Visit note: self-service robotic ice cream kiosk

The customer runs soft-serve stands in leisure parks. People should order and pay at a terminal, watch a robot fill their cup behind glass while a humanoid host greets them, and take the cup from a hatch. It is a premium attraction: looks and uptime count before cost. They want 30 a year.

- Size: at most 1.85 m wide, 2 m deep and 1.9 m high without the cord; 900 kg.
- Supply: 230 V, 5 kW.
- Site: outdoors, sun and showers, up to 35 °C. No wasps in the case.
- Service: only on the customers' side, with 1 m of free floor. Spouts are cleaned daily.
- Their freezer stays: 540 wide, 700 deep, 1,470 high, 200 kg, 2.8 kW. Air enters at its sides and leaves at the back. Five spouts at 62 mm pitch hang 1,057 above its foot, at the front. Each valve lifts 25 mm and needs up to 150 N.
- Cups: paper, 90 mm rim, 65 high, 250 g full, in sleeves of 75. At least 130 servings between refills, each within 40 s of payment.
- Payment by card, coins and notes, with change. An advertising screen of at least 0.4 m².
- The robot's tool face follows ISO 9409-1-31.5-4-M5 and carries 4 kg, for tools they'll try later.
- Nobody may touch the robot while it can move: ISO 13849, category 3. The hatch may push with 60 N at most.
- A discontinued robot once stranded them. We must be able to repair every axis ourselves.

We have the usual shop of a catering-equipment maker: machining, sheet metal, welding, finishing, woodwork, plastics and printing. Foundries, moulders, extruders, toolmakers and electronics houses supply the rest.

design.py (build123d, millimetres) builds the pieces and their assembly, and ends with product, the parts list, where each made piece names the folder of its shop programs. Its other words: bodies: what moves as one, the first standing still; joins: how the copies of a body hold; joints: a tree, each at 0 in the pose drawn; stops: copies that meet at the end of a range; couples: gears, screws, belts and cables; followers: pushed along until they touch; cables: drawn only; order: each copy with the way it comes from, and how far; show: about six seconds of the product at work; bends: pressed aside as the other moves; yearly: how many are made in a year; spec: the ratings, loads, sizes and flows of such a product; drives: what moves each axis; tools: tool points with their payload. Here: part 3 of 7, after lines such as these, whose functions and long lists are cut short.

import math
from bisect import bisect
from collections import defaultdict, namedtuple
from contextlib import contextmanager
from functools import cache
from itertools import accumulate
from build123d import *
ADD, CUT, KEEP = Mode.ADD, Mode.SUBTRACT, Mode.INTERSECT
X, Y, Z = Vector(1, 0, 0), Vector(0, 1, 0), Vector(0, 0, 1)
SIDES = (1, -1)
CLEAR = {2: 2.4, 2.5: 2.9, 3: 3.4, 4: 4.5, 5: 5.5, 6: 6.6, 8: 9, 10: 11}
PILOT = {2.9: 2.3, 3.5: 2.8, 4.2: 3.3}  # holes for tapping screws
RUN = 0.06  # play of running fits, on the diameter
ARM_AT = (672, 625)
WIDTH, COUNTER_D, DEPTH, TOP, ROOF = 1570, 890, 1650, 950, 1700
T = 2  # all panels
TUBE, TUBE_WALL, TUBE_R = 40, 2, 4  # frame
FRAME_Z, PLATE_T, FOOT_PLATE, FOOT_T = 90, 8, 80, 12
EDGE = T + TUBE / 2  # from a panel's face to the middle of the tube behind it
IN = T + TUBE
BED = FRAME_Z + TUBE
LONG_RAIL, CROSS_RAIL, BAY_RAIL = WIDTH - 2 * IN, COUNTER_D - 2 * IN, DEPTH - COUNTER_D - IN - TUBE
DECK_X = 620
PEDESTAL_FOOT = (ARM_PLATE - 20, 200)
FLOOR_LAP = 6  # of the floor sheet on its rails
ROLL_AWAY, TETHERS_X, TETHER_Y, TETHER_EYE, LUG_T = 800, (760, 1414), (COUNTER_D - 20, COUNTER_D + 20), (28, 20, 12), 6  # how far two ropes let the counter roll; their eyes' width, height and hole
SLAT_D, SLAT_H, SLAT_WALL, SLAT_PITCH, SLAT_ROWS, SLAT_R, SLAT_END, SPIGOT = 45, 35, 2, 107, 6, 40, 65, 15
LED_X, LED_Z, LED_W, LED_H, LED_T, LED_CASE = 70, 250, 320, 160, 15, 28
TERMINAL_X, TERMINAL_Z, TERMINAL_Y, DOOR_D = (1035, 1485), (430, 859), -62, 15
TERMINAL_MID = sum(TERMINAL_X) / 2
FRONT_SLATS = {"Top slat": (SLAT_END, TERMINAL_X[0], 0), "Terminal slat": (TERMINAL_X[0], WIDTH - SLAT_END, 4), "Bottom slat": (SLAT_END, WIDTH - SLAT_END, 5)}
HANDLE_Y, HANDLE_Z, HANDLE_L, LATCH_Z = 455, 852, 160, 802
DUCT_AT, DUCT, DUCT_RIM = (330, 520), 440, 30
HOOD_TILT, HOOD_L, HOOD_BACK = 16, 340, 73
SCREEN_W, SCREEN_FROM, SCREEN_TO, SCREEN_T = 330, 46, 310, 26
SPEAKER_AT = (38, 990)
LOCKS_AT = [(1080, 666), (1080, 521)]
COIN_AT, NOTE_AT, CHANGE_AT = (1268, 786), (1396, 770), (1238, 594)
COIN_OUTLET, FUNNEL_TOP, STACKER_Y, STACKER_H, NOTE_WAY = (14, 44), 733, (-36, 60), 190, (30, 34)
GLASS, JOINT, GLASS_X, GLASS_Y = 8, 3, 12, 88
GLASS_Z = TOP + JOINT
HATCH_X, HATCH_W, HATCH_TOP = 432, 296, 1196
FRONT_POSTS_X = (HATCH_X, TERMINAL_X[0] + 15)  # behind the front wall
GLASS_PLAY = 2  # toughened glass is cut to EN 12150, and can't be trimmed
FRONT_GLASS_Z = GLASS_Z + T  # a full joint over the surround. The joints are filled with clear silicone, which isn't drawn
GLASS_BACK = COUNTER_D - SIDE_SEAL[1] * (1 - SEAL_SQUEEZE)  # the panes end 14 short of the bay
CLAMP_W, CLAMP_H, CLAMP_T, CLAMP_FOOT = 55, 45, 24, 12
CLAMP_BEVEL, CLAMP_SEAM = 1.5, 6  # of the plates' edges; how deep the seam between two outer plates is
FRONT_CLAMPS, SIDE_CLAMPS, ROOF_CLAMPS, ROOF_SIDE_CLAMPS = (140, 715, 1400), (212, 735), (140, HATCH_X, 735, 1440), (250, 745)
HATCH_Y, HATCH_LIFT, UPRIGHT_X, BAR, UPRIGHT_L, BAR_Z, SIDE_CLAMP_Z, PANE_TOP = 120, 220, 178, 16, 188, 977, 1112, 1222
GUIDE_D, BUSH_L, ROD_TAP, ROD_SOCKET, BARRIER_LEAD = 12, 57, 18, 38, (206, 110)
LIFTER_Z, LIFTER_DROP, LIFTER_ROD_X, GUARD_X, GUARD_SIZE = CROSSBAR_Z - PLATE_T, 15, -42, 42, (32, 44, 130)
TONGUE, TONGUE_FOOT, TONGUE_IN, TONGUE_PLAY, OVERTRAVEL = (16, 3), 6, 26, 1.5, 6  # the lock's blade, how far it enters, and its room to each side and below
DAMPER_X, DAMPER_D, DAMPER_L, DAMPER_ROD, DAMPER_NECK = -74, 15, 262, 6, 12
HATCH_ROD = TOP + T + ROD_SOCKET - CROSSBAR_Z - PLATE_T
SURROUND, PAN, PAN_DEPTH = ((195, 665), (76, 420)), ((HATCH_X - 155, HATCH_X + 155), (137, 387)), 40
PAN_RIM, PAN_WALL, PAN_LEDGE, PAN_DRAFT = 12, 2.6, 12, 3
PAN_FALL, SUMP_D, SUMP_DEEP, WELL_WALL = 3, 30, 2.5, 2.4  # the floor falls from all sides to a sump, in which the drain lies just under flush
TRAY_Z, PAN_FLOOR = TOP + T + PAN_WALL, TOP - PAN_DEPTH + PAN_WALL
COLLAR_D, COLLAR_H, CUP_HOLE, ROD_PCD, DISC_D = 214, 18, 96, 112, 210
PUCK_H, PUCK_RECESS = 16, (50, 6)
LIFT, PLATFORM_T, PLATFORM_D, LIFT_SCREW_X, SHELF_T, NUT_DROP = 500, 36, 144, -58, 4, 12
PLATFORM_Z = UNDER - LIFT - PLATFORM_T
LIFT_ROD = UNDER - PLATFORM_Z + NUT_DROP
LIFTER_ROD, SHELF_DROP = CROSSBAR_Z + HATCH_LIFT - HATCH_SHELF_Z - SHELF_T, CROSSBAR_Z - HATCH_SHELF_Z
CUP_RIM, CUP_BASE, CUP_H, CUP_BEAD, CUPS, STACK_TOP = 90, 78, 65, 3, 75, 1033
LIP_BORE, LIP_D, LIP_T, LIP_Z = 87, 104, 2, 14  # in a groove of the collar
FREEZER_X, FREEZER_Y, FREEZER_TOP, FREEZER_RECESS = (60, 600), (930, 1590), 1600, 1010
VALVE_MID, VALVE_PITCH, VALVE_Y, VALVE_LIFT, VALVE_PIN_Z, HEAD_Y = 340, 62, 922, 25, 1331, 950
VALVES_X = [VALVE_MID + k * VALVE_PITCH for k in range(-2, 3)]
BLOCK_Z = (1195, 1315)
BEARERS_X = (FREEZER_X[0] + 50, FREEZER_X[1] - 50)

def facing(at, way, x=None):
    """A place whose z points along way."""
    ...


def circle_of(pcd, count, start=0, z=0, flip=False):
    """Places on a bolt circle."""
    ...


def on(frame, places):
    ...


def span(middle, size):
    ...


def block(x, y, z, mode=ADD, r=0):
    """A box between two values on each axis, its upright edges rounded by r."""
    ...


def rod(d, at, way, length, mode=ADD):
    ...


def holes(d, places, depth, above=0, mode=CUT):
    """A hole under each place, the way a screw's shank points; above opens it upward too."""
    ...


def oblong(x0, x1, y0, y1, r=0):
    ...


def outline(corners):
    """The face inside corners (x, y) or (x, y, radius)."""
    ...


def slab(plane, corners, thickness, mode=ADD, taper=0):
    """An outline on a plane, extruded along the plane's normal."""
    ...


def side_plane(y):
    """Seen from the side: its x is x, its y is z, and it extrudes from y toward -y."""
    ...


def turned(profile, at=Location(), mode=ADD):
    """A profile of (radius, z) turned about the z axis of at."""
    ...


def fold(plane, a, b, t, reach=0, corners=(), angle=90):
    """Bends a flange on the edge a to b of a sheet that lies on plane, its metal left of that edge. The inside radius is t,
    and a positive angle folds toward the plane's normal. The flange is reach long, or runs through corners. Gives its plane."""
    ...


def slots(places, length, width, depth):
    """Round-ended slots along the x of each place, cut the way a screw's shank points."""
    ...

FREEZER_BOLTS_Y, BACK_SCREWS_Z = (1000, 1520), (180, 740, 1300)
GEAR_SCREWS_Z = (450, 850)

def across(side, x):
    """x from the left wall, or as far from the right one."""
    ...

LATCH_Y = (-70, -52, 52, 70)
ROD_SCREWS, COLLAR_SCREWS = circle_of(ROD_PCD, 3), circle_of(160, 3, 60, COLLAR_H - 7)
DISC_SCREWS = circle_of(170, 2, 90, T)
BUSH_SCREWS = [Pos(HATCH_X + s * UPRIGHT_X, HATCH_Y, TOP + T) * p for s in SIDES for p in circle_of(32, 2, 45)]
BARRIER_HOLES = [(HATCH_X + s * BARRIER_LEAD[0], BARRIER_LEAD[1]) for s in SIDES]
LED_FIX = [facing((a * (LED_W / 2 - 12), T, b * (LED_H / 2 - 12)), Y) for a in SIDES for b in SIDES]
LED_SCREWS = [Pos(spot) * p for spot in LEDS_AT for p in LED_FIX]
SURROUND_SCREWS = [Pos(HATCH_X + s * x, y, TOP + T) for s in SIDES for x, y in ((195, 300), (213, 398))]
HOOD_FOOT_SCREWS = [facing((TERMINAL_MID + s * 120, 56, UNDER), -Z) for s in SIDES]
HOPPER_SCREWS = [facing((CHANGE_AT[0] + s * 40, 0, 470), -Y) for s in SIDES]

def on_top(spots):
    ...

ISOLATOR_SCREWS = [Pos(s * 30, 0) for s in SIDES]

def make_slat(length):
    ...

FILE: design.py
def make_front_slat(name):
    x0, x1, _ = FRONT_SLATS[name]
    return make_slat(x1 - x0)


SLAT_CORNER = [(-SLAT_D, 0), (-SLAT_D, -SLAT_D, SLAT_R), (SLAT_END, -SLAT_D), (SLAT_END, 0)]
SPIGOT_SECTION = oblong(*span(-SLAT_D / 2, SLAT_D - 2 * SLAT_WALL - 0.3), *span(0, SLAT_H - 2 * SLAT_WALL - 0.3), 2)


def make_slat_corner():
    """Its spigot is bonded into the side slat."""
    with BuildPart() as corner:
        slab(Plane.XY.offset(-SLAT_H / 2), SLAT_CORNER, SLAT_H)
        slab(side_plane(SPIGOT), SPIGOT_SECTION, SPIGOT)
    return corner.part


HANDLE_HOLES = [facing((0, s * HANDLE_L / 2, 0), -X) for s in SIDES]


def make_handle():
    half = HANDLE_L / 2
    with BuildPart() as handle:
        slab(Plane.XY.offset(-12), [(0, -half - 8), (0, -half + 8), (24, -half + 8, 2), (24, half - 8, 2), (0, half - 8), (0, half + 8), (34, half + 8, 2), (34, -half - 8, 2)], 24)
        holes(5, HANDLE_HOLES, 14)
    return handle.part


def make_latch():
    """Toggle latch and keeper across the seam between the modules; they are drawn shut and in one"""
    with BuildPart() as latch:
        block((0, 2), span(0, 160), span(0, 30))
        block((0, 14), (-40, 30), span(0, 22), r=3)
        rod(10, (14, -25, -17), Z, 34)
        holes(CLEAR[4], [facing((2, y, 0), X) for y in LATCH_Y], 2)
    return latch.part


def make_led_case():
    w, h = 3 * LED_W, 3 * LED_H
    plane = Plane((LED_X, -LED_CASE + T, LED_Z), x_dir=X, z_dir=-Y)
    with BuildPart() as case:
        pan_sheet(plane, (0, w), (0, h), T, LED_CASE, -90)
        holes(40, [plane.location * Pos((i + 0.5) * LED_W, (k + 0.5) * LED_H, T) for i in range(3) for k in range(3)], T)
        holes(CLEAR[3], LED_SCREWS, T)
    return case.part


def pan_sheet(plane, x, y, t, depth, angle=90):
    """A sheet with all four edges folded, x by y and depth deep overall."""
    (x0, x1), (y0, y1), bend, gap = x, y, 2 * t, 2 * t + 0.5
    edges = [((x0 + gap, y0 + bend), (x1 - gap, y0 + bend)), ((x1 - bend, y0 + gap), (x1 - bend, y1 - gap)), ((x1 - gap, y1 - bend), (x0 + gap, y1 - bend)), ((x0 + bend, y1 - gap), (x0 + bend, y0 + gap))]
    inner = [(x1 - gap, y0 + gap), (x1 - gap, y1 - gap), (x0 + gap, y1 - gap), (x0 + gap, y0 + gap)]
    slab(plane, [p for edge, corner in zip(edges, inner) for p in (*edge, corner)], t)
    for a, b in edges:
        fold(plane, a, b, t, depth - bend, angle=angle)


def make_led_module():
    with BuildPart() as module:
        block(span(0, LED_W - 0.2), (-LED_T, 0), span(0, LED_H - 0.2))
        block(span(0, LED_W - 40), (-10, 0), span(0, LED_H - 40), CUT)
        holes(3, LED_FIX, T + 8)
    return module.part


# ======================================================================================================
# Glass case
# ======================================================================================================
def make_pane(u, z, notches=()):
    """Upright toughened glass from y = 0 to its thickness, notched over the clamps that it stands in; the notches' corners are as round as it is thick."""
    with BuildPart() as pane:
        block(u, (0, GLASS), z)
        for at in notches:
            slab(side_plane(GLASS), oblong(*span(at, CLAMP_W + 2 * (GLASS + GLASS_PLAY)), z[0] - GLASS, TOP + CLAMP_FOOT, GLASS), GLASS, CUT)
    return pane.part


def make_front_pane(side):
    inner = HATCH_X + side * (HATCH_W / 2 + JOINT)
    return make_pane((inner, across(side, GLASS_X)), (FRONT_GLASS_Z, ROOF), [x for x in FRONT_CLAMPS if side * (x - HATCH_X) > 0])


def make_middle_pane():
    return make_pane(span(0, HATCH_W), (HATCH_TOP, ROOF))


def make_side_pane():
    return make_pane((GLASS_Y + GLASS + JOINT, GLASS_BACK), (GLASS_Z, ROOF), SIDE_CLAMPS)


def make_hatch_pane():
    return make_pane(span(0, BAR_L - 2 * (CLAMP_FOOT + GLASS_PLAY)), (BAR_Z + BAR / 2 + CLAMP_FOOT, PANE_TOP))


def make_roof_pane():
    with BuildPart() as pane:
        block((GLASS_X, WIDTH - GLASS_X), (GLASS_Y, GLASS_BACK), (ROOF + JOINT, ROOF + JOINT + GLASS))
    return pane.part


def clamp_leaf(plane, start):
    """The D-shaped body of a glass clamp, along the plane's y from start, and CLAMP_T thick about the plane."""
    with BuildPart(mode=Mode.PRIVATE) as leaf:
        with BuildSketch(plane):
            with BuildLine():
                Polyline((-CLAMP_W / 2, CLAMP_H - 12), (-CLAMP_W / 2, start), (CLAMP_W / 2, start), (CLAMP_W / 2, CLAMP_H - 12))
                ThreePointArc((CLAMP_W / 2, CLAMP_H - 12), (0, CLAMP_H), (-CLAMP_W / 2, CLAMP_H - 12))
            make_face()
        extrude(amount=CLAMP_T / 2, both=True)
        chamfer(leaf.faces().filter_by(plane).edges(), CLAMP_BEVEL)
    add(leaf.part)


@cache
def make_foot_clamp():
    with BuildPart() as clamp:
        clamp_leaf(Plane.XZ, 0)
        block(span(0, CLAMP_W), span(0, GLASS), (CLAMP_FOOT, CLAMP_H), CUT)
        rod(6, (0, 0, 0), Z, CLAMP_FOOT - 0.5, CUT)
    return clamp.part


@cache
def make_straight_clamp():
    """Joins two panes in line; its web stands in their joint."""
    with BuildPart() as clamp:
        for side in SIDES:
            clamp_leaf(Plane(x_dir=Z, z_dir=Y * side, origin=(0, 0, 0)), 0)
            block((side * JOINT / 2, side * CLAMP_H), span(0, GLASS), span(0, CLAMP_W), CUT)
        block(span(0, JOINT), (-CLAMP_T / 2, CLAMP_SEAM - CLAMP_T / 2), span(0, CLAMP_W), CUT)
    return clamp.part


@cache
def make_corner_clamp():
    """Joins a pane along x to one that butts against it along y; the origin is the first one's outer edge."""
    lip = (CLAMP_T - GLASS) / 2
    with BuildPart() as clamp:
        clamp_leaf(Plane((0, GLASS / 2, 0), x_dir=Z, z_dir=Y), -lip)
        clamp_leaf(Plane((GLASS / 2, GLASS, 0), x_dir=Z, z_dir=-X), -GLASS - lip)
        block((0, CLAMP_H), (0, GLASS), span(0, CLAMP_W), CUT)
        block((0, GLASS), (GLASS + JOINT, GLASS + CLAMP_H), span(0, CLAMP_W), CUT)
        block((-lip, JOINT), (-lip, CLAMP_SEAM - lip), span(0, CLAMP_W), CUT)
        block((-lip, CLAMP_SEAM - lip), (-lip, GLASS), span(0, CLAMP_W), CUT)
    return clamp.part


def make_camera():
    with BuildPart() as camera:
        turned([(0, 0), (55, 0), (55, -34, 6), (44, -56), (0, -56)])
    return camera.part


def make_camera_dome():
    with BuildPart() as dome:
        with Locations((0, 0, -56)):
            Sphere(40)
        block(span(0, 90), span(0, 90), (-56, 0), CUT)
    return dome.part


# ======================================================================================================
# Tray, hatch, collars and cup lifts
# ======================================================================================================
DRAIN_AT, DRAIN_L, GASKET_T, GASKET_SQUEEZE = (HATCH_X, 300), 34, 1.5, 0.25


def pan_outline(inset, r):
    (x0, x1), (y0, y1) = PAN
    return oblong(x0 + inset, x1 - inset, y0 + inset, y1 - inset, r)


def make_surround():
    with BuildPart() as surround:
        block(*SURROUND, (TOP, TOP + T), r=28)
        slab(Plane.XY.offset(TOP), pan_outline(PAN_LEDGE, 16), T, CUT)
        holes(GUIDE_D + 1, [Pos(HATCH_X + s * UPRIGHT_X, HATCH_Y, TOP + T) for s in SIDES], T)
        holes(10, on(Pos(0, 0, T), on_top(BARRIER_HOLES)), T)
        holes(CLEAR[4], BUSH_SCREWS, T)
        holes(CLEAR[3], SURROUND_SCREWS, T)
    return surround.part


def make_hatch_sill():
    """Welded on the surround, behind the light barrier's beam. It leaves 5 under the shut hatch's bar, and clears the heads of the bar's screws"""
    with BuildPart() as sill:
        block(span(HATCH_X, BAR_L - 4), span(HATCH_Y, 12), (TOP + T, TOP + T + 12))
    return sill.part


def pan_form(wall, above):
    """The pan's inside, which is also its tool, or with a wall its outside; it ends so far above the ledge."""
    thin = min(wall, WELL_WALL)  # the sheet thins where it is drawn deepest
    ledge, low, r, far = Plane.XY.offset(TRAY_Z - wall), PAN_FLOOR - thin, SUMP_D / 2 + 0.4 * thin, 250
    with BuildPart() as well:
        extrude(ledge * outline(pan_outline(PAN_LEDGE + 7 - thin, 12 + thin)), TRAY_Z - PAN_FLOOR + 1, dir=-Z, taper=PAN_DRAFT)
        turned([(0, low), (r, low), (r + SUMP_DEEP, low + SUMP_DEEP), (r + SUMP_DEEP + far, low + SUMP_DEEP + far * math.tan(math.radians(PAN_FALL))), (far, TRAY_Z), (0, TRAY_Z)], Pos(*DRAIN_AT), KEEP)
        rim = [e for e in well.faces().filter_by(GeomType.CONE).sort_by(SortBy.AREA)[-1].edges() if e.geom_type not in (GeomType.LINE, GeomType.CIRCLE)]
        fillet(rim, 4 + thin)
    with BuildPart() as form:
        slab(ledge, pan_outline(PAN_WALL + 0.5 - wall, 8 + wall), above + wall, taper=-PAN_DRAFT)
        add(well.part)
        step_ = form.faces().filter_by(Plane.XY).sort_by(Axis.Z)[1]
        inner = step_.inner_wires()[0].edges()
        fillet(step_.outer_wire().edges(), 4 + wall)
        fillet([e for e in form.edges() if any((e.center() - i.center()).length < 0.01 for i in inner)], 6.5 - wall)
    return form.part


def make_drip_pan():
    """Hangs in the surround by its ledge, on which the tray lies; both lift out to be washed."""
    with BuildPart() as pan:
        add(pan_form(PAN_WALL, TOP + PAN_RIM - TRAY_Z))
        add(pan_form(0, PAN_RIM), mode=CUT)
        holes(20.5, [Pos(*DRAIN_AT, PAN_FLOOR)], WELL_WALL)
    return pan.part


def make_drain():
    """Its end is a push-in socket for the hose."""
    with BuildPart() as drain:
        turned([(6, 1), (14, 1), (14, 0), (10, 0), (10, -DRAIN_L), (8.05, -DRAIN_L), (8.05, -18), (6, -18)])
    return drain.part


def make_tray():
    with BuildPart() as tray:
        slab(Plane.XY.offset(TRAY_Z), pan_outline(PAN_WALL + 4.5, 6), T)
        slots([Pos(HATCH_X + 19 * i, sum(PAN[1]) / 2 + 42 * k + 21 * (i % 2), TRAY_Z + T) * Rot(0, 0, 90) for i in range(-7, 8) for k in range(-2, 3 - i % 2)], 30, 5, T)
    return tray.part


UPRIGHT_SCREW = facing((BAR / 2, 0, BAR_Z - TOP - T), X)
UPRIGHT_CLAMP_SCREW = facing((BAR / 2, 0, SIDE_CLAMP_Z - TOP - T), X)
BAR_L, BAR_CLAMP_X = 2 * UPRIGHT_X - BAR, 110
BAR_END_HOLES = [facing((s * BAR_L / 2, 0, 0), X * s) for s in SIDES]
BAR_CLAMP_SCREWS = [facing((s * BAR_CLAMP_X, 0, -BAR / 2), -Z) for s in SIDES]


def make_upright():
    with BuildPart() as upright:
        block(span(0, BAR), span(0, BAR), (0, UPRIGHT_L))
        rod(GUIDE_D + 0.1, (0, 0, 0), Z, ROD_SOCKET + 4, CUT)
        holes(CLEAR[5], [UPRIGHT_SCREW], BAR)
        holes(CLEAR[6], [UPRIGHT_CLAMP_SCREW], BAR)
    return upright.part


def make_hatch_bar():
    with BuildPart() as bar:
        block(span(0, BAR_L), span(0, BAR), span(0, BAR))
        holes(5, BAR_END_HOLES, 15)
        holes(CLEAR[6], BAR_CLAMP_SCREWS, BAR)
    return bar.part


def make_light_barrier(side):
    """Emitter or receiver, with the lug that the upright's screw holds; the beam runs just under the bar's front edge."""
    face, (_, _, z) = side * BAR / 2, UPRIGHT_SCREW.position
    with BuildPart() as eye:
        block((-face, face + side * T), (-BAR / 2 - 12, -BAR / 2), (3, z + 9), r=1)
        block((face, face + side * T), (-BAR / 2 - 2, 6), (z - 9, z + 9))
        rod(CLEAR[5], (face, 0, z), X * side, T, CUT)
        rod(6, (-face, -BAR / 2 - 6, 8), X * side, 1, CUT)
    return eye.part


ROD_PIN = Pos(0, 0, HATCH_ROD - ROD_SOCKET) * UPRIGHT_SCREW


def make_hatch_rod():
    """Stands in its upright, pinned by the bar's screw"""
    with BuildPart() as guide:
        rod(GUIDE_D, (0, 0, 0), Z, HATCH_ROD)
        holes(6, [Rot(180, 0, 0)], ROD_TAP)
        holes(CLEAR[5], [ROD_PIN], BAR)
    return guide.part


def make_lift_rod(length=LIFT_ROD):
    with BuildPart() as guide:
        rod(GUIDE_D, (0, 0, 0), Z, length)
        holes(6, [Pos(0, 0, length), Rot(180, 0, 0)], ROD_TAP)
    return guide.part


def make_guide_bush():
    """Flanged slide bush; hangs under z = 0."""
    with BuildPart() as bush:
        block(span(0, 32), span(0, 32), (-6, 0), r=4)
        rod(21, (0, 0, 0), -Z, BUSH_L)
        rod(GUIDE_D + RUN, (0, 0, 0), -Z, BUSH_L, CUT)
        holes(4, circle_of(32, 2, 45), 6)
    return bush.part


STEPPER_SCREWS = circle_of(31 * math.sqrt(2), 4, 45, SHELF_T)
LIFT_SENSOR, LIFTER_ROD_SCREW = Pos(0, 0, SHELF_T), facing((LIFTER_ROD_X, 0, 0), -Z)
GUARD_SCREWS, TONGUE_SCREWS = [Pos(GUARD_X, s * 15, SHELF_T) for s in SIDES], [Pos(GUARD_X, s * 12, PLATE_T) for s in SIDES]
DAMPER_SCREW = Pos(DAMPER_X, 0, PLATE_T)
NUT_SCREWS = circle_of(16, 2, 90, -3.5, flip=True)
LEAD_HOLES = [Pos(x - HATCH_X, y - HATCH_Y, PLATE_T) for x, y in BARRIER_HOLES]  # the light barrier's leads are tied here
PLATFORM_RODS = circle_of(ROD_PCD, 3, flip=True)


@cache
def make_stepper(length):
    """NEMA 17; its face is z = 0."""
    with BuildPart() as motor:
        block(span(0, 42), span(0, 42), (-length, 0), r=4)
        rod(22, (0, 0, 0), Z, 2)
        rod(8 + RUN, (0, 0, 2), -Z, 36, CUT)
        rod(26, (0, 0, -8), -Z, 22, CUT)
        holes(3, STEPPER_SCREWS, SHELF_T + 5)
    return motor.part


@cache
def make_lead_screw(length):
    """Tr8, in one with the stepper's rotor."""
    with BuildPart() as screw:
        rod(8, (0, 0, -33), Z, length + 33)
        rod(25, (0, 0, -8.05), -Z, 21.9)
    return screw.part


@cache
def make_lead_nut():
    """Its flange lies under z = 0."""
    with BuildPart() as nut:
        turned([(4 + RUN / 2, 8), (5, 8), (5, 0), (11, 0), (11, -3.5), (5, -3.5), (5, -NUT_DROP - 2), (4 + RUN / 2, -NUT_DROP - 2)])
        holes(CLEAR[3], NUT_SCREWS, 3.5)
    return nut.part

def make_sensor():
    """M12 barrel; it looks along z from z = 0"""
    with BuildPart() as sensor:
        turned([(0, 0), (5, 0), (6, -1), (6, -42), (4.5, -42), (4.5, -50), (0, -50)])
    return sensor.part


def nut_seat(at, t):
    holes(10.2, [at * Pos(0, 0, t)], t)
    holes(3, on(at, NUT_SCREWS), 3.5 + min(t, 12))


def stepper_seat(at):
    holes(23, [at * Pos(0, 0, SHELF_T)], SHELF_T)
    holes(CLEAR[3], on(at, STEPPER_SCREWS), SHELF_T)


def make_crossbar():
    """Joins the hatch's rods, and lies loose on the lifter"""
    with BuildPart() as bar:
        block(span(0, 2 * BARRIER_LEAD[0] + 20), span(0, 40), (0, PLATE_T), r=5)
        holes(4, LEAD_HOLES, PLATE_T)
        holes(CLEAR[6], [Pos(s * UPRIGHT_X, 0, PLATE_T) for s in SIDES], PLATE_T)
        holes(12, [Pos(0, 0, PLATE_T)], PLATE_T)
        holes(21, [Pos(LIFTER_ROD_X, 0, PLATE_T)], PLATE_T)
        holes(CLEAR[4], TONGUE_SCREWS, PLATE_T)
        holes(CLEAR[5], [DAMPER_SCREW], PLATE_T)  # wide, so that the rod finds its own place
    return bar.part


def make_lifter():
    """Carries the lead nut, and is kept from turning by its rod. It can only push the hatch up"""
    with BuildPart() as lifter:
        block((LIFTER_ROD_X - 16, 18), span(0, 36), (0, PLATE_T), r=5)
        holes(GUIDE_D + 0.5, [Pos(LIFTER_ROD_X, 0, PLATE_T)], PLATE_T)
        nut_seat(Pos(), PLATE_T)
    return lifter.part


def make_guard_lock():
    """Safety switch under the hatch's shelf. A spring shoots its bolt through the tongue, and a solenoid draws it; the bolt isn't drawn"""
    wide, deep, long = GUARD_SIZE
    with BuildPart() as lock:
        block(span(GUARD_X, wide), span(0, deep), (-long, 0), r=3)
        block(*(span(at, size + 2 * TONGUE_PLAY) for at, size in zip((GUARD_X, 0), TONGUE)), (-TONGUE_IN - OVERTRAVEL, 0), CUT)
        rod(12, (GUARD_X, 0, -long), -Z, 20)  # its plug
        holes(4, GUARD_SCREWS, SHELF_T + 10)
    return lock.part


def make_lock_tongue():
    """Hangs under the crossbar. It doesn't reach the floor of the lock, and the bolt has 3 of play in its window, so the uprights are the hatch's only stop"""
    (x0, x1), tip = span(GUARD_X, TONGUE[0]), -SHELF_DROP - TONGUE_IN
    with BuildPart() as tongue:
        block(span(GUARD_X, GUARD_SIZE[0]), span(0, GUARD_SIZE[1]), (-TONGUE_FOOT, 0), r=3)
        slab(side_plane(TONGUE[1] / 2), [(x0, 0), (x0, tip, 4), (x1, tip, 4), (x1, 0)], TONGUE[1])
        block(span(GUARD_X, 8), span(0, TONGUE[1]), (tip + 6, tip + 18), CUT)
        holes(4, TONGUE_SCREWS, PLATE_T + TONGUE_FOOT)
    return tongue.part


def make_damper():
    """Oil damper, hung in the shelf by its neck. It draws out freely, and lets the hatch's weight down at 150 mm/s"""
    bore, r = (DAMPER_ROD + RUN) / 2, DAMPER_D / 2
    with BuildPart() as tube:
        turned([(bore, DAMPER_NECK), (6, DAMPER_NECK), (6, 0), (r, 0), (r, -DAMPER_L), (0, -DAMPER_L), (0, 6 - DAMPER_L), (r - 1.5, 6 - DAMPER_L), (r - 1.5, -8), (bore, -8)])
    return tube.part


def make_damper_rod():
    r, piston, low = DAMPER_ROD / 2, (DAMPER_D - RUN) / 2 - 1.5, 15 - DAMPER_L
    with BuildPart() as piston_rod:
        turned([(0, low), (piston, low), (piston, low + 8), (r, low + 8), (r, SHELF_DROP - 14), (5, SHELF_DROP - 14), (5, SHELF_DROP), (0, SHELF_DROP)])
        holes(4, [Pos(0, 0, SHELF_DROP)], 11)
    return piston_rod.part


def make_hatch_shelf():
    """Carries the hatch's motor, lock and damper from its post"""
    root, left = IN - HATCH_Y + 2 * SHELF_T, DAMPER_X - 18
    with BuildPart() as shelf:
        slab(Plane.XY, [(left, root), (60, root), (60, 28, 6), (left, 28, 6)], SHELF_T)
        fold(Plane.XY, (left, root), (60, root), SHELF_T, 28, angle=-90)
        stepper_seat(Pos())
        block(span(GUARD_X, TONGUE[0] + 6), span(0, TONGUE[1] + 6), (0, SHELF_T), CUT, r=2)
        holes(CLEAR[4], GUARD_SCREWS, SHELF_T)
        holes(CLEAR[6], [LIFTER_ROD_SCREW], SHELF_T)
        holes(13, [Pos(DAMPER_X, 0, SHELF_T)], SHELF_T)
    return shelf.part


def make_lift_plate():
    with BuildPart() as plate:
        block((LIFT_SCREW_X - 26, 70), span(0, 124), (0, SHELF_T), r=20)
        holes(CLEAR[6], circle_of(ROD_PCD, 3, 0, SHELF_T), SHELF_T)
        stepper_seat(Pos(LIFT_SCREW_X, 0))
        holes(12.4, [LIFT_SENSOR], SHELF_T)
    return plate.part


def make_platform():
    """Three rods hold the cups upright; it slides on the two beside its screw, and clears the third"""
    with BuildPart() as platform:
        rod(PLATFORM_D, (0, 0, 0), Z, PLATFORM_T)
        holes(GUIDE_D + 0.3, PLATFORM_RODS[1:], PLATFORM_T)
        holes(GUIDE_D + 3, PLATFORM_RODS[:1], PLATFORM_T)
        nut_seat(Pos(LIFT_SCREW_X, 0), PLATFORM_T)
    return platform.part


CUP_PITCH = (STACK_TOP - PLATFORM_Z - PLATFORM_T - CUP_H) / (CUPS - 1)


def make_cup_stack():
    """A sleeve of paper cups, upside down."""
    high, foot, rim = STACK_TOP - PLATFORM_Z - PLATFORM_T, CUP_BASE / 2, CUP_RIM / 2
    rims = [p for z in (high - CUP_H - k * CUP_PITCH for k in (3, 2, 1, 0)) for p in ((rim - 2, z), (rim, z), (rim, z + CUP_BEAD), (rim - 2, z + CUP_BEAD))]
    with BuildPart() as stack_:
        turned([(foot, 0), (rim, 0), *rims[2:], (foot, high), (foot - 1, high), (foot - 1, high - 6), (0, high - 6), (0, high - CUP_H - 5), (foot, high - CUP_H - 5)])
    return stack_.part


def make_collar(grooved=True):
    r, bore = COLLAR_D / 2, CUP_HOLE / 2 - 0.5
    with BuildPart() as collar:
        turned([(bore, 0), (r, 0), (r, COLLAR_H, 5), (bore + 1, COLLAR_H), (bore, COLLAR_H - 1)])
        holes(CLEAR[4], COLLAR_SCREWS, COLLAR_H - 7)
        holes(9, COLLAR_SCREWS, 0, 7)
        holes(12, ROD_SCREWS, 0, 4)  # over the heads of a lift's screws
        if grooved:
            rod(LIP_D, (0, 0, LIP_Z), Z, LIP_T, CUT)
    return collar.part


def make_cup_lip():
    """The lift pushes one rim at a time through it; it holds the second cup back while the arm draws off the first"""
    with BuildPart() as lip:
        turned(oblong(LIP_BORE / 2, LIP_D / 2 - 0.2, 0, LIP_T))
    return lip.part


def make_collar_plug():
    """Shuts a collar that has no lift under it."""
    r = CUP_HOLE / 2 - 0.8
    with BuildPart() as plug:
        turned([(0, -12), (r - 1, -12), (r, -11), (r, 0), (r + 13, 0), (r + 13, 5), (22, 14), (22, 28, 3), (0, 28)])
    return plug.part


def make_puck(recessed=True):
    """Caps a service hole."""
    with BuildPart() as puck:
        turned([(0, -8), (18.7, -8), (19.7, -7), (19.7, 0), (52, 0), (52, PUCK_H, 6), (0, PUCK_H)])
        if recessed:
            rod(PUCK_RECESS[0], (0, 0, PUCK_H), -Z, PUCK_RECESS[1], CUT)
    return puck.part


def make_disc():
    with BuildPart() as disc:
        rod(DISC_D, (0, 0, 0), Z, T)
        holes(CLEAR[3], DISC_SCREWS, T)
    return disc.part


# ======================================================================================================
# Freezer and its valve actuators; the valves' pieces are drawn about their own axis, at their true height
# ======================================================================================================
FREEZER_BOLTS = [facing((x, y, BED - TUBE_WALL), -Z) for x in BEARERS_X for y in FREEZER_BOLTS_Y]
VALVE_PLATE_T = 6
VALVE_PLATE_SCREWS = [facing((VALVE_MID + a * 160, HEAD_Y - VALVE_PLATE_T, z), -Y) for a in SIDES for z in (1520, 1575)]
ACTUATOR_SCREWS = [facing((0, HEAD_Y - VALVE_PLATE_T - 5 - VALVE_Y, z), -Y) for z in (1553, 1572)]
KNOBS_AT = [(VALVE_MID + k * 168, z) for k in SIDES for z in (1212, 1298)]


def make_freezer():
    (x0, x1), (y0, y1) = FREEZER_X, FREEZER_Y
    with BuildPart() as freezer:
        block(FREEZER_X, FREEZER_Y, (BED, FREEZER_TOP - 8), r=14)
        block((x0 + 20, x1 - 20), (HEAD_Y + 10, y1 - 20), (BED, FREEZER_TOP), r=14)  # top cover
        block((x0 + 58, x1 - 52), (y0, HEAD_Y), (960, FREEZER_TOP), CUT)
        block((x0 + 58, x1 - 52), (y0, FREEZER_RECESS), (960, 1355), CUT)
        block(span(VALVE_MID, 400), (FREEZER_RECESS - 4, FREEZER_RECESS), (BLOCK_Z[0] - 12, 1350))
        for side, x, heights in ((-1, x0, range(260, 720, 30)), (1, x1, range(1000, 1300, 40))):  # the condenser's inlets
            slots([facing((x, y, z), X * side, Y) for y in (1150, 1270, 1390) for z in heights], 100, 12, 4)
        slots([facing((DUCT_AT[0], y1, DUCT_AT[1] + 30 * k), Y) for k in range(-6, 7)], DUCT - 2 * DUCT_RIM, 20, 4)  # its outlet
        holes(8, FREEZER_BOLTS, TUBE_WALL + 18)
        holes(5, VALVE_PLATE_SCREWS, VALVE_PLATE_T + 12)
    return freezer.part


def make_dispensing_block():
    face = FREEZER_RECESS - 4
    with BuildPart() as door:
        block(span(VALVE_MID, 370), (HEAD_Y, face), BLOCK_Z, r=8)
        block(span(VALVE_MID, 300), (900, face), (BLOCK_Z[0] + 8, BLOCK_Z[1]), r=14)
        for x in VALVES_X:
            rod(26, (x, VALVE_Y, BLOCK_Z[0] + 8), -Z, 16)
            rod(14, (x, VALVE_Y, BLOCK_Z[0] - 8), Z, 24, CUT)
            rod(22 + RUN, (x, VALVE_Y, BLOCK_Z[0] + 15), Z, 120, CUT)
        for x, z in KNOBS_AT:
            with BuildSketch(side_plane(HEAD_Y - 6)) as star:
                with Locations((x, z)):
                    Circle(17)
                    with PolarLocations(19, 5):
                        Circle(7, mode=CUT)
            extrude(star.sketch, 14)
            rod(14, (x, HEAD_Y, z), -Y, 6)
    return door.part


def make_freezer_tray():
    with BuildPart() as tray:
        block(span(VALVE_MID, 380), (895, FREEZER_RECESS), (1000, 1075), r=18)
        block(span(VALVE_MID, 372), (899, FREEZER_RECESS - 4), (1004, 1075), CUT, r=14)
    return tray.part


def make_draw_valve():
    with BuildPart() as valve:
        rod(22, (0, 0, BLOCK_Z[0] + 15), Z, 90)
        rod(10, (0, 0, BLOCK_Z[0] + 15), Z, VALVE_PIN_Z + 7 - BLOCK_Z[0] - 15)
        rod(5 + RUN, (-6, 0, VALVE_PIN_Z), X, 12, CUT)
    return valve.part


def make_valve_plate():
    with BuildPart() as plate:
        slab(side_plane(HEAD_Y), oblong(*span(VALVE_MID, 346), 1506, 1588, 5), VALVE_PLATE_T)
        holes(CLEAR[5], VALVE_PLATE_SCREWS, VALVE_PLATE_T)
        holes(5, [Pos(x, VALVE_Y) * p for x in VALVES_X for p in ACTUATOR_SCREWS], 5 + VALVE_PLATE_T)
    return plate.part


@cache
def make_actuator():
    """Tubular lead-screw actuator with its rear clevis."""
    face = HEAD_Y - VALVE_PLATE_T - VALVE_Y
    with BuildPart() as tube:
        turned([(6 + RUN / 2, 1380), (13, 1380), (13, 1392), (18, 1396), (18, 1484), (19, 1484), (19, 1500), (10, 1504), (10, 1516), (0, 1516), (0, 1420 + VALVE_LIFT + 10), (10.1, 1420 + VALVE_LIFT + 10), (10.1, 1420), (6 + RUN / 2, 1420)])
        block(span(0, 18), (-9, face), (1512, 1542))
        block(span(0, 26), (face - 5, face), (1508, 1582))
        rod(10, (-12, 0, 1528), X, 24)
        holes(CLEAR[5], ACTUATOR_SCREWS, 5)
    return tube.part


@cache
def make_actuator_rod():
    with BuildPart() as push_rod:
        rod(12, (0, 0, 1348), Z, 80)
        rod(20, (0, 0, 1420), Z, 10)
        block(span(0, 24), span(0, 14), (VALVE_PIN_Z - 8, 1352))
        block(span(0, 10.4), span(0, 14), (VALVE_PIN_Z - 8, VALVE_PIN_Z + 7), CUT)
        rod(5 + RUN, (-12, 0, VALVE_PIN_Z), X, 24, CUT)
    return push_rod.part


def make_quick_pin():
    with BuildPart() as pin:
        turned([(0, -27), (2, -27), (2.5, -26), (2.5, 0), (5, 0), (5, 6), (0, 6)])
    return pin.part


# ======================================================================================================
# Terminal
# ======================================================================================================
SLOPE = Plane((TERMINAL_MID, TERMINAL_Y, TERMINAL_Z[1] + 2.5), x_dir=X, z_dir=(0, -math.cos(math.radians(HOOD_TILT)), math.sin(math.radians(HOOD_TILT))))
HALF_TERMINAL = (TERMINAL_X[1] - TERMINAL_X[0]) / 2
SCREEN_SCREWS = [Pos(s * 202, HOOD_L - 15) for s in SIDES]
SCREEN_STUDS = [facing((s * 130, 14, 0), -Z) for s in SIDES]
READER_SCREWS = [facing((HALF_TERMINAL - T, u, -20), -X) for u in (170, 270)]
READER_HOLE = (220, -20)
HOOD_TABS = [(1, 1150), (-1, 1150), (1, 990)]  # the third keeps the hood from swinging on the others
HOOD_SCREWS = [facing((TERMINAL_MID + s * HALF_TERMINAL, HOOD_BACK - 14, z), X * s) for s, z in HOOD_TABS]
DOOR_IN, LOCK_L = TERMINAL_Y + T, DOOR_D + 1 + T
LOCK_D, LOCK_FLATS = 19, 16  # the cam locks' double-D bodies
HOOD_LUG, HOOD_LUG_Y, HOOD_LUG_HOLE = (32, 24), -32, 20  # two pairs of lugs hold the hood's front down on the body
HOOD_LUGS_AT = [Pos(TERMINAL_MID + s * (HALF_TERMINAL - T), HOOD_LUG_Y, TERMINAL_Z[1]) * Rot(0, 0, 90 + 90 * s) for s in SIDES]
HOOD_LUG_SCREW = facing((HOOD_LUG_HOLE, 0, -LUG_T), -Z)
CAM_SCREW = facing((0, 0, -LOCK_L - 2), -Z)
COIN_SCREWS = [facing((COIN_AT[0], DOOR_IN, COIN_AT[1] + s * 56), Y) for s in SIDES]
NOTE_SCREWS = [facing((NOTE_AT[0] + s * 47, DOOR_IN, NOTE_AT[1]), Y) for s in SIDES]
CHANGE_T = 1.5
CHANGE_STUDS = [facing((CHANGE_AT[0] + s * 38, TERMINAL_Y - CHANGE_T, CHANGE_AT[1] + 4), Y) for s in SIDES]  # flush, where fingers go


def make_terminal_body():
    """Floor and left side behind the door."""
    (x0, x1), (z0, z1), front = TERMINAL_X, TERMINAL_Z, TERMINAL_Y + DOOR_D + 1
    plane = Plane.XY.offset(z0)
    with BuildPart() as frame:
        slab(plane, oblong(x0 + 2 * T, x1 - T, front, 0), T)
        fold(plane, (x0 + 2 * T, 0), (x0 + 2 * T, front), T, z1 - z0 - 2 * T)
    return frame.part


def make_hinge_side():
    """Welded on, as the brake can't fold so deep a channel"""
    with BuildPart() as side:
        block((TERMINAL_X[1] - T, TERMINAL_X[1]), (TERMINAL_Y + DOOR_D + 1, 0), TERMINAL_Z)
    return side.part


def make_lug(hole):
    """Welded by its edge at x = 0: the body's has a clear hole, the hood's is tapped"""
    long, half = HOOD_LUG[0], HOOD_LUG[1] / 2
    with BuildPart() as lug:
        slab(Plane.XY, [(0, -half), (long, -half, 6), (long, half, 6), (0, half)], LUG_T)
        rod(hole, (HOOD_LUG_HOLE, 0, 0), Z, LUG_T, CUT)
    return lug.part


def make_lock_strip():
    """The locks' cams turn behind it"""
    with BuildPart() as strip:
        slab(side_plane(TERMINAL_Y + DOOR_D + 1 + T), oblong(TERMINAL_X[0] + T, TERMINAL_X[0] + 24, 480, 710), T)
    return strip.part


def make_terminal_door():
    plane = side_plane(DOOR_IN)
    with BuildPart() as door:
        pan_sheet(plane, TERMINAL_X, (TERMINAL_Z[0], TERMINAL_Z[1] - 1), T, DOOR_D, -90)
        slab(plane, oblong(*span(COIN_AT[0], 42), *span(COIN_AT[1], 100), 2), T, CUT)
        slab(plane, oblong(*span(NOTE_AT[0], 84), *span(NOTE_AT[1], 38), 2), T, CUT)
        slab(plane, [(CHANGE_AT[0] - 22, CHANGE_AT[1] + 22), (CHANGE_AT[0] + 22, CHANGE_AT[1] + 22), (CHANGE_AT[0] + 22, CHANGE_AT[1] + 50, 14), (CHANGE_AT[0] - 22, CHANGE_AT[1] + 50, 14)], T, CUT)
        with BuildSketch(*[plane.location * Pos(spot) for spot in LOCKS_AT]) as double_d:
            Circle(LOCK_D / 2 + 0.1)
            Rectangle(LOCK_FLATS + 0.2, 2 * LOCK_D, mode=KEEP)
        extrude(double_d.sketch, T, mode=CUT)
        holes(CLEAR[4], COIN_SCREWS + NOTE_SCREWS + on(Pos(0, CHANGE_T + T), CHANGE_STUDS), T)
    return door.part


def make_change_cup():
    with BuildPart() as cup:
        pan_sheet(Plane.XY.offset(CHANGE_AT[1] - 24), span(CHANGE_AT[0], 116), (TERMINAL_Y - 58, TERMINAL_Y), CHANGE_T, 44)
        holes(4, CHANGE_STUDS, 0, CHANGE_T)
    return cup.part


def make_hinge_half(leaf):
    """Weld-on hinge about z: the half with the pin (1) and the one over it (-1)."""
    with BuildPart() as half:
        rod(12, (0, 0, 0), Z * -leaf, 30)
        block((-7, -1), (leaf * 2, leaf * 10), (0, -leaf * 30))
        rod(6 if leaf > 0 else 6 + RUN, (0, 0, 0), Z, 18 if leaf > 0 else 20, ADD if leaf > 0 else CUT)
    return half.part


def make_lock_body():
    """Cam lock; the door's face is z = 0."""
    with BuildPart() as lock:
        turned([(6 + RUN / 2, 7), (10, 7), (14, 2), (14, 0), (LOCK_D / 2, 0), (LOCK_D / 2, 0.1 - LOCK_L), (6 + RUN / 2, 0.1 - LOCK_L)])
        for side in SIDES:
            block((side * LOCK_FLATS / 2, side * LOCK_D), span(0, LOCK_D), (-LOCK_L, 0), CUT)
    return lock.part


def make_lock_plug():
    with BuildPart() as plug:
        rod(12, (0, 0, 7), -Z, 7 + LOCK_L)
        block(span(0, 5.6), span(0, 7), (-LOCK_L - 1.8, -LOCK_L))
        block(span(0, 7), span(0, 1.5), (2, 7), CUT)
        holes(4, [CAM_SCREW], 10)
    return plug.part


def make_lock_cam():
    with BuildPart() as cam:
        block((-34, 8), span(0, 14), (-LOCK_L - 2, -LOCK_L), r=4)
        block(span(0, 5.64), span(0, 7.04), (-LOCK_L - 2, -LOCK_L), CUT)
    return cam.part


def make_coin_acceptor():
    x, z = COIN_AT
    with BuildPart() as acceptor:
        block(span(x, 62), (TERMINAL_Y - 8, TERMINAL_Y), span(z, 124), r=2)
        block(span(x, 41), (TERMINAL_Y, TERMINAL_Y + 110), span(z, 99))
        block(span(x, 22), (TERMINAL_Y - 20, TERMINAL_Y), (z - 2, z + 18))
        block(span(x, 30), (TERMINAL_Y - 16, TERMINAL_Y), (z - 50, z - 42))
        block(span(x, 3), (TERMINAL_Y - 8, TERMINAL_Y + 10), (z + 22, z + 50), CUT)
        block(span(x, 5), COIN_OUTLET, (z - 50, z - 30), CUT)  # good coins drop out here, over the hopper's funnel
        holes(4, COIN_SCREWS, T + 7)
    return acceptor.part


def make_note_validator():
    """It passes the notes down into its cassette, which hangs in two grooves in its sides"""
    x, z = NOTE_AT
    with BuildPart() as validator:
        block(span(x, 106), (TERMINAL_Y - 8, TERMINAL_Y), span(z, 48), r=2)
        block(span(x, 83), (TERMINAL_Y, STACKER_Y[1]), span(z, 37))
        for side in SIDES:
            block((x + side * 39, x + side * 42), (STACKER_Y[0], STACKER_Y[1]), (z - 12, z - 8), CUT)
        block(span(x, 78), NOTE_WAY, (z - 19, z - 4), CUT)
        block(span(x, 84), (TERMINAL_Y - 24, TERMINAL_Y), (z - 18, z - 8), r=3)
        block(span(x, 78), (TERMINAL_Y - 8, TERMINAL_Y + 20), (z - 8, z), CUT)
        holes(4, NOTE_SCREWS, T + 7)
    return validator.part


def make_note_cassette():
    """Locked box with its stacker, for 400 notes that stand upright in it"""
    x, z = NOTE_AT
    top = z - 18.5
    with BuildPart() as cassette:
        block(span(x, 89), STACKER_Y, (top - STACKER_H, z - 8.4))
        block(span(x, 83.1), STACKER_Y, (top - 0.3, z - 12), CUT)
        block(span(x, 78.4), STACKER_Y, (top, z), CUT)
        block(span(x, 83), span(sum(STACKER_Y) / 2, STACKER_Y[1] - STACKER_Y[0] - 6), (top - STACKER_H + 3, top - 3), CUT)
        block(span(x, 78), NOTE_WAY, (top - 3, top), CUT)
    return cassette.part


def make_coin_hopper():
    """Takes the coins in by its funnel, pays change from its bowl, and keeps the rest in a locked box"""
    (x, z), middle = CHANGE_AT, sum(COIN_OUTLET) / 2 + 5
    with BuildPart() as hopper:
        block(span(x, 130), (T, 170), (400, 690), r=4)
        block(span(x, 40), (DOOR_IN + 2, T), (z + 24, z + 48))
        block(span(COIN_AT[0], 62), span(middle, 62), (680, FUNNEL_TOP), r=4)
        loft([Plane.XY.offset(h) * outline(oblong(*span(COIN_AT[0], w), *span(middle, w), 2)) for h, w in ((670, 36), (FUNNEL_TOP, 58))], mode=CUT)
        holes(4, HOPPER_SCREWS, T + 10)
    return hopper.part


def make_hood():
    inner, edge, top = SLOPE.offset(-T), HALF_TERMINAL - 2 * T, HOOD_L - 2 * T
    peak = SLOPE.from_local_coords((0, top - 0.5, 0))
    back_z = peak.Z - (HOOD_BACK - peak.Y) * math.tan(math.radians(HOOD_TILT))
    with BuildPart() as hood:
        slab(inner, [(-edge, 0), (edge, 0), (edge, top - 0.5), (edge - 0.5, top - 0.5), (edge - 0.5, top), (0.5 - edge, top), (0.5 - edge, top - 0.5), (-edge, top - 0.5)], T)
        fold(inner, (edge - 0.5, top), (0.5 - edge, top), T, (HOOD_BACK - peak.Y) / math.cos(math.radians(HOOD_TILT)) - 2 * T, angle=-90)
        for side in SIDES:
            x = TERMINAL_MID + side * (HALF_TERMINAL - T)
            corners = [(x, -0.5, TERMINAL_Z[1] + 0.5), (x, -0.5, TOP + 0.5), (x, HOOD_BACK, TOP + 0.5), (x, HOOD_BACK, back_z + 2)]
            fold(inner, *[(side * edge, 0), (side * edge, top - 0.5)][::side], T, angle=-90, corners=corners[::side])
        slab(inner, oblong(*span(0, SCREEN_W), SCREEN_FROM, SCREEN_TO, 2), T, CUT)
        holes(CLEAR[4], on(SLOPE.location, SCREEN_SCREWS + READER_SCREWS) + HOOD_SCREWS, T)
        holes(4, on(SLOPE.location, SCREEN_STUDS), 0, T)
        holes(10, [SLOPE.location * facing((HALF_TERMINAL, *READER_HOLE), X)], T)
        grid = [(7 * i + 3.5 * (k % 2), 6 * k) for i in range(-4, 4) for k in range(-5, 6)]
        holes(3.5, [facing((TERMINAL_X[0], SPEAKER_AT[0] + y, SPEAKER_AT[1] + z), -X) for y, z in grid if math.hypot(y / 24, z / 32) < 1], T)
    return hood.part


def make_hood_back():
    plane, (x0, x1) = side_plane(HOOD_BACK), (TERMINAL_X[0] + 3 * T, TERMINAL_X[1] - 3 * T)
    with BuildPart() as back:
        slab(plane, oblong(x0, x1, TOP + 2 * T, 1170), T)
        fold(plane, (x0 + 40, TOP + 2 * T), (x1 - 40, TOP + 2 * T), T, 24)
        for side, z in HOOD_TABS:
            x = x1 if side > 0 else x0
            fold(plane, *[(x, z - 18), (x, z + 16)][::side], T, 20)
        holes(PILOT[4.2], HOOD_SCREWS + HOOD_FOOT_SCREWS, 2 * T)
    return back.part


def make_screen():
    """Open-frame touchscreen, in the hood's frame."""
    with BuildPart() as screen:
        block(span(0, 366), (24, HOOD_L - 12), (-T - SCREEN_T, -T))
        block(span(0, 420), (HOOD_L - 24, HOOD_L - 7), (-T - 8, -T))
        block(span(0, 300), (7, 24), (-2 * T, -T))
        holes(4, SCREEN_SCREWS, T + 8)
        holes(CLEAR[4], SCREEN_STUDS, 0, 2 * T)
    return screen.part


def make_card_reader():
    with BuildPart() as reader:
        slab(Plane.YZ.offset(HALF_TERMINAL), [(120, -36, 6), (305, -36, 10), (305, 10, 14), (215, 10, 5), (205, 22, 5), (120, 22, 8)], 78)
        block((HALF_TERMINAL + 12, HALF_TERMINAL + 66), (230, 285), (9, 12), CUT)
        for i in range(3):
            for k in range(4):
                block(span(HALF_TERMINAL + 20 + 19 * i, 14), span(138 + 16 * k, 10), (20, 24))
        holes(4, READER_SCREWS, T + 9)
    return reader.part


def make_speaker():
    with BuildPart() as speaker:
        turned([(0, 4), (26, 0), (29, 0), (29, 3), (14, 10), (14, 20), (0, 20)])
    return speaker.part


# ======================================================================================================
# Electrics
# ======================================================================================================
GEAR = facing((WIDTH - IN - T, 0, 0), -X, Y) * Rot(0, 0, 180)  # the gear plate's face: x runs to the front, y up
GEAR_SCREWS = [Pos(-y, z) for y in (EDGE, COUNTER_D - EDGE) for z in GEAR_SCREWS_Z]
GEAR_Z, GEAR_BOX_Y, GEAR_BOX_D, GEAR_LIP = (425, 885), (84, 826), 196, 24  # the box over the gear; it is open below, for cables and air
GEAR_END_SCREWS = [Pos(16 - GEAR_BOX_Y[0], z, T) for z in (500, 800)]
GEAR_COVER_SCREWS = [Pos(-16 - GEAR_BOX_Y[1], z, T) for z in (500, 800)] + [Pos(-16 - GEAR_BOX_Y[0], z, GEAR_BOX_D) for z in (760, 850)]
DIN_L, DIN_FROM, DIN_GAP, DIN_Z, DIN_PITCH = 730, 90, 8, (790, 610), 140
DIN_SCREWS = [Pos((k - 2.5) * DIN_PITCH, 0, 1) for k in range(6)]  # their heads lie in the hat, under the units
DIN_AT = [Pos(-DIN_FROM - DIN_L / 2, z) for z in DIN_Z]
BOARD_T, STANDOFF_L, STUD_L = 1.6, 8, 16
VALVE_BOARD, HOST_BOARD = (130, 70), (140, 70)
HOST_INLET, HOST_INLET_PITCH, HOST_BUS, HOST_EYES, HOST_OUTLET_PITCH, HOST_OUTLET_Y = (0, 9), 7.2, (-30, -29), (40, -29), 17, 29  # the host board's plugs
VALVE_BOARD_AT = Pos(-560, 480, STANDOFF_L - T)
CONTROLLER_AT, CONTROLLER = (1210, 600), (330, 380, 170)
CONTROLLER_SCREWS = [Pos(CONTROLLER_AT[0] + a * 175, CONTROLLER_AT[1] + b * 150, BED + 2 * T) for a in SIDES for b in SIDES]
CONTROLLER_RAIL, TANK_AT, TANK, TANK_NECK, TANK_TRAY_H = 1410, (900, 420), (180, 260, 260), 24, 50
GLAND_Z = 375
GLANDS = [(thread, facing((x, COUNTER_D - EDGE, GLAND_Z), Y)) for thread, x in ((32, 1400), (20, 1450), (20, 1492))]  # small leads, mains, freezer
SEAM_SWITCH = facing((DECK_X + TUBE / 2, COUNTER_D - EDGE, BED + 30), Y)
SEAM_SWITCH_GAP = 2.5  # from the bay's deck post; the dock rails meet before the switch does
SEAM_SWITCH_FACE = SEAM_SWITCH * Pos(0, 0, EDGE - SEAM_SWITCH_GAP)


def board_holes(size, z=BOARD_T):
    return [Pos(a * (size[0] / 2 - 5), b * (size[1] / 2 - 5), z) for a in SIDES for b in SIDES]


def make_board(size):
    with BuildPart() as board:
        block(span(0, size[0]), span(0, size[1]), (0, BOARD_T))
        holes(3.2, board_holes(size), BOARD_T)
    return board.part


def make_gear_plate():
    """Its top edge is folded over as the roof of the box."""
    plane, (low, high), (front, back) = Plane.XY.offset(-T), GEAR_Z, (-y for y in GEAR_BOX_Y)
    with BuildPart() as plate:
        slab(plane, [(8 - COUNTER_D, low, 4), (-8, low, 4), (-8, high - 10, 4), (front, high - 10), (front, high), (back, high), (back, high - 10), (8 - COUNTER_D, high - 10, 4)], T)
        fold(plane, (front, high), (back, high), T, GEAR_BOX_D - T)
        holes(CLEAR[4], GEAR_SCREWS, T)
        holes(PILOT[4.2], [rail * p for rail in DIN_AT for p in DIN_SCREWS] + GEAR_END_SCREWS + GEAR_COVER_SCREWS[:2], 2 * T)
        holes(4.2, on(VALVE_BOARD_AT, board_holes(VALVE_BOARD, 0)), STANDOFF_L)
    return plate.part


def gear_wall(top, x, reach):
    """A Z of sheet: its top lies at that height and reaches so far from the wall at x, and its foot lies on the gear plate, on the other side."""
    plane, edge, drop, high = Plane.XY.offset(top - T), x + math.copysign(2 * T, reach), top - 4 * T, GEAR_Z[1] - 1 - GEAR_Z[0]
    ends = [(edge, GEAR_Z[0]), (edge, GEAR_Z[0] + high)]
    slab(plane, oblong(*sorted((edge, x + reach)), GEAR_Z[0], GEAR_Z[0] + high), T)
    wall = fold(plane, *ends[::1 if reach < 0 else -1], T, drop, angle=-90)
    fold(wall, (high, drop), (0, drop), T, GEAR_LIP)


def make_gear_end():
    """Shuts the box toward the terminal's door."""
    with BuildPart() as end:
        gear_wall(GEAR_BOX_D - T, -GEAR_BOX_Y[0], -GEAR_LIP - 2 * T)
        holes(CLEAR[4], GEAR_END_SCREWS, T)
        holes(PILOT[4.2], GEAR_COVER_SCREWS[2:], 2 * T)
    return end.part


def make_gear_cover():
    """Shuts the mains gear off from hands and splashes; it takes a screwdriver, and slides out at the back."""
    with BuildPart() as cover:
        gear_wall(GEAR_BOX_D, -GEAR_BOX_Y[1], GEAR_BOX_Y[1] - GEAR_BOX_Y[0])
        slots([Pos(-y, z, GEAR_BOX_D) for y in range(200, 780, 70) for z in (840, 852, 864)], 58, 4, T)
        holes(CLEAR[4], GEAR_COVER_SCREWS, T)
    return cover.part


def make_gland_plate():
    """Grips the cables that go over to the freezer bay."""
    with BuildPart() as plate:
        slab(side_plane(COUNTER_D - EDGE), [(1368, GLAND_Z - 40, 6), (WIDTH - IN, GLAND_Z - 40), (WIDTH - IN, GLAND_Z + 40), (1368, GLAND_Z + 40, 6)], T)
        for thread, place in GLANDS:
            holes(thread + 0.4, [place], T)
    return plate.part


def make_switch_tab():
    """Holds the switch that sees the freezer bay's post."""
    x, y, z = SEAM_SWITCH.position
    with BuildPart() as tab:
        slab(side_plane(y), [(x - 18, BED), (x + 18, BED), (x + 18, z + 18, 6), (x - 18, z + 18, 6)], SHELF_T)
        holes(12.4, [SEAM_SWITCH], SHELF_T)
    return tab.part


def make_isolator():
    """Stands behind its panel, whose face is z = 0, with the knob through it."""
    with BuildPart() as isolator:
        block(span(0, 72), span(0, 64), (-62, -T), r=4)
        rod(44, (0, 0, -T), Z, 10)
        block(span(0, 10), span(0, 42), (8, 28), r=3)
        rod(8, (-5, 10, 18), X, 10, CUT)  # for the padlock
        holes(4, ISOLATOR_SCREWS, T + 10)
    return isolator.part


def make_din_rail():
    """Top-hat rail 35 x 7.5, EN 60715."""
    half = [(13.5, 0), (13.5, 6.5), (17.5, 6.5), (17.5, 7.5), (12.5, 7.5), (12.5, 1)]
    with BuildPart() as rail:
        slab(Plane.YZ.offset(-DIN_L / 2), half + [(-y, z) for y, z in reversed(half)], DIN_L)
        holes(CLEAR[4], DIN_SCREWS, 1)
    return rail.part


@cache
def make_din_unit(width, high, deep):
    """A housing that clips on the rail, with terminal ledges above and below."""
    claw = [(15, 7.5), (15, 24), (17.55, 24), (17.55, 6.45), (17, 6.45), (17.8, 4), (19, 4), (19, 24), (20.5, 24), (20.5, 7.5)]
    half = [*claw, (high / 2, 7.5), (high / 2, 0.65 * deep), (high / 4, 0.65 * deep), (high / 4, deep)]
    with BuildPart() as unit:
        slab(Plane.YZ.offset(-width / 2), half + [(-y, z) for y, z in reversed(half)], width)
    return unit.part


def make_floor():
    """Shuts the counter below; it is notched round the posts and the pedestal's foot."""
    (x0, x1), (y0, y1) = span(WIDTH / 2, LONG_RAIL + 2 * FLOOR_LAP), span(COUNTER_D / 2, CROSS_RAIL + 2 * FLOOR_LAP)
    posts = [(across(s, EDGE), y) for s in SIDES for y in (EDGE, COUNTER_D - EDGE)] + [(x, EDGE) for x in FRONT_POSTS_X]
    with BuildPart() as floor:
        block((x0, x1), (y0, y1), (BED, BED + T))
        for x, y in posts:
            block(span(x, TUBE + 2), span(y, TUBE + 2), (BED, BED + T), CUT)
        block(span(ARM_AT[0], PEDESTAL_FOOT[0] + 12), span(ARM_AT[1], PEDESTAL_FOOT[1] + 2), (BED, BED + T), CUT, r=4)
        holes(PILOT[4.2], CONTROLLER_SCREWS, 2 * T)
    return floor.part
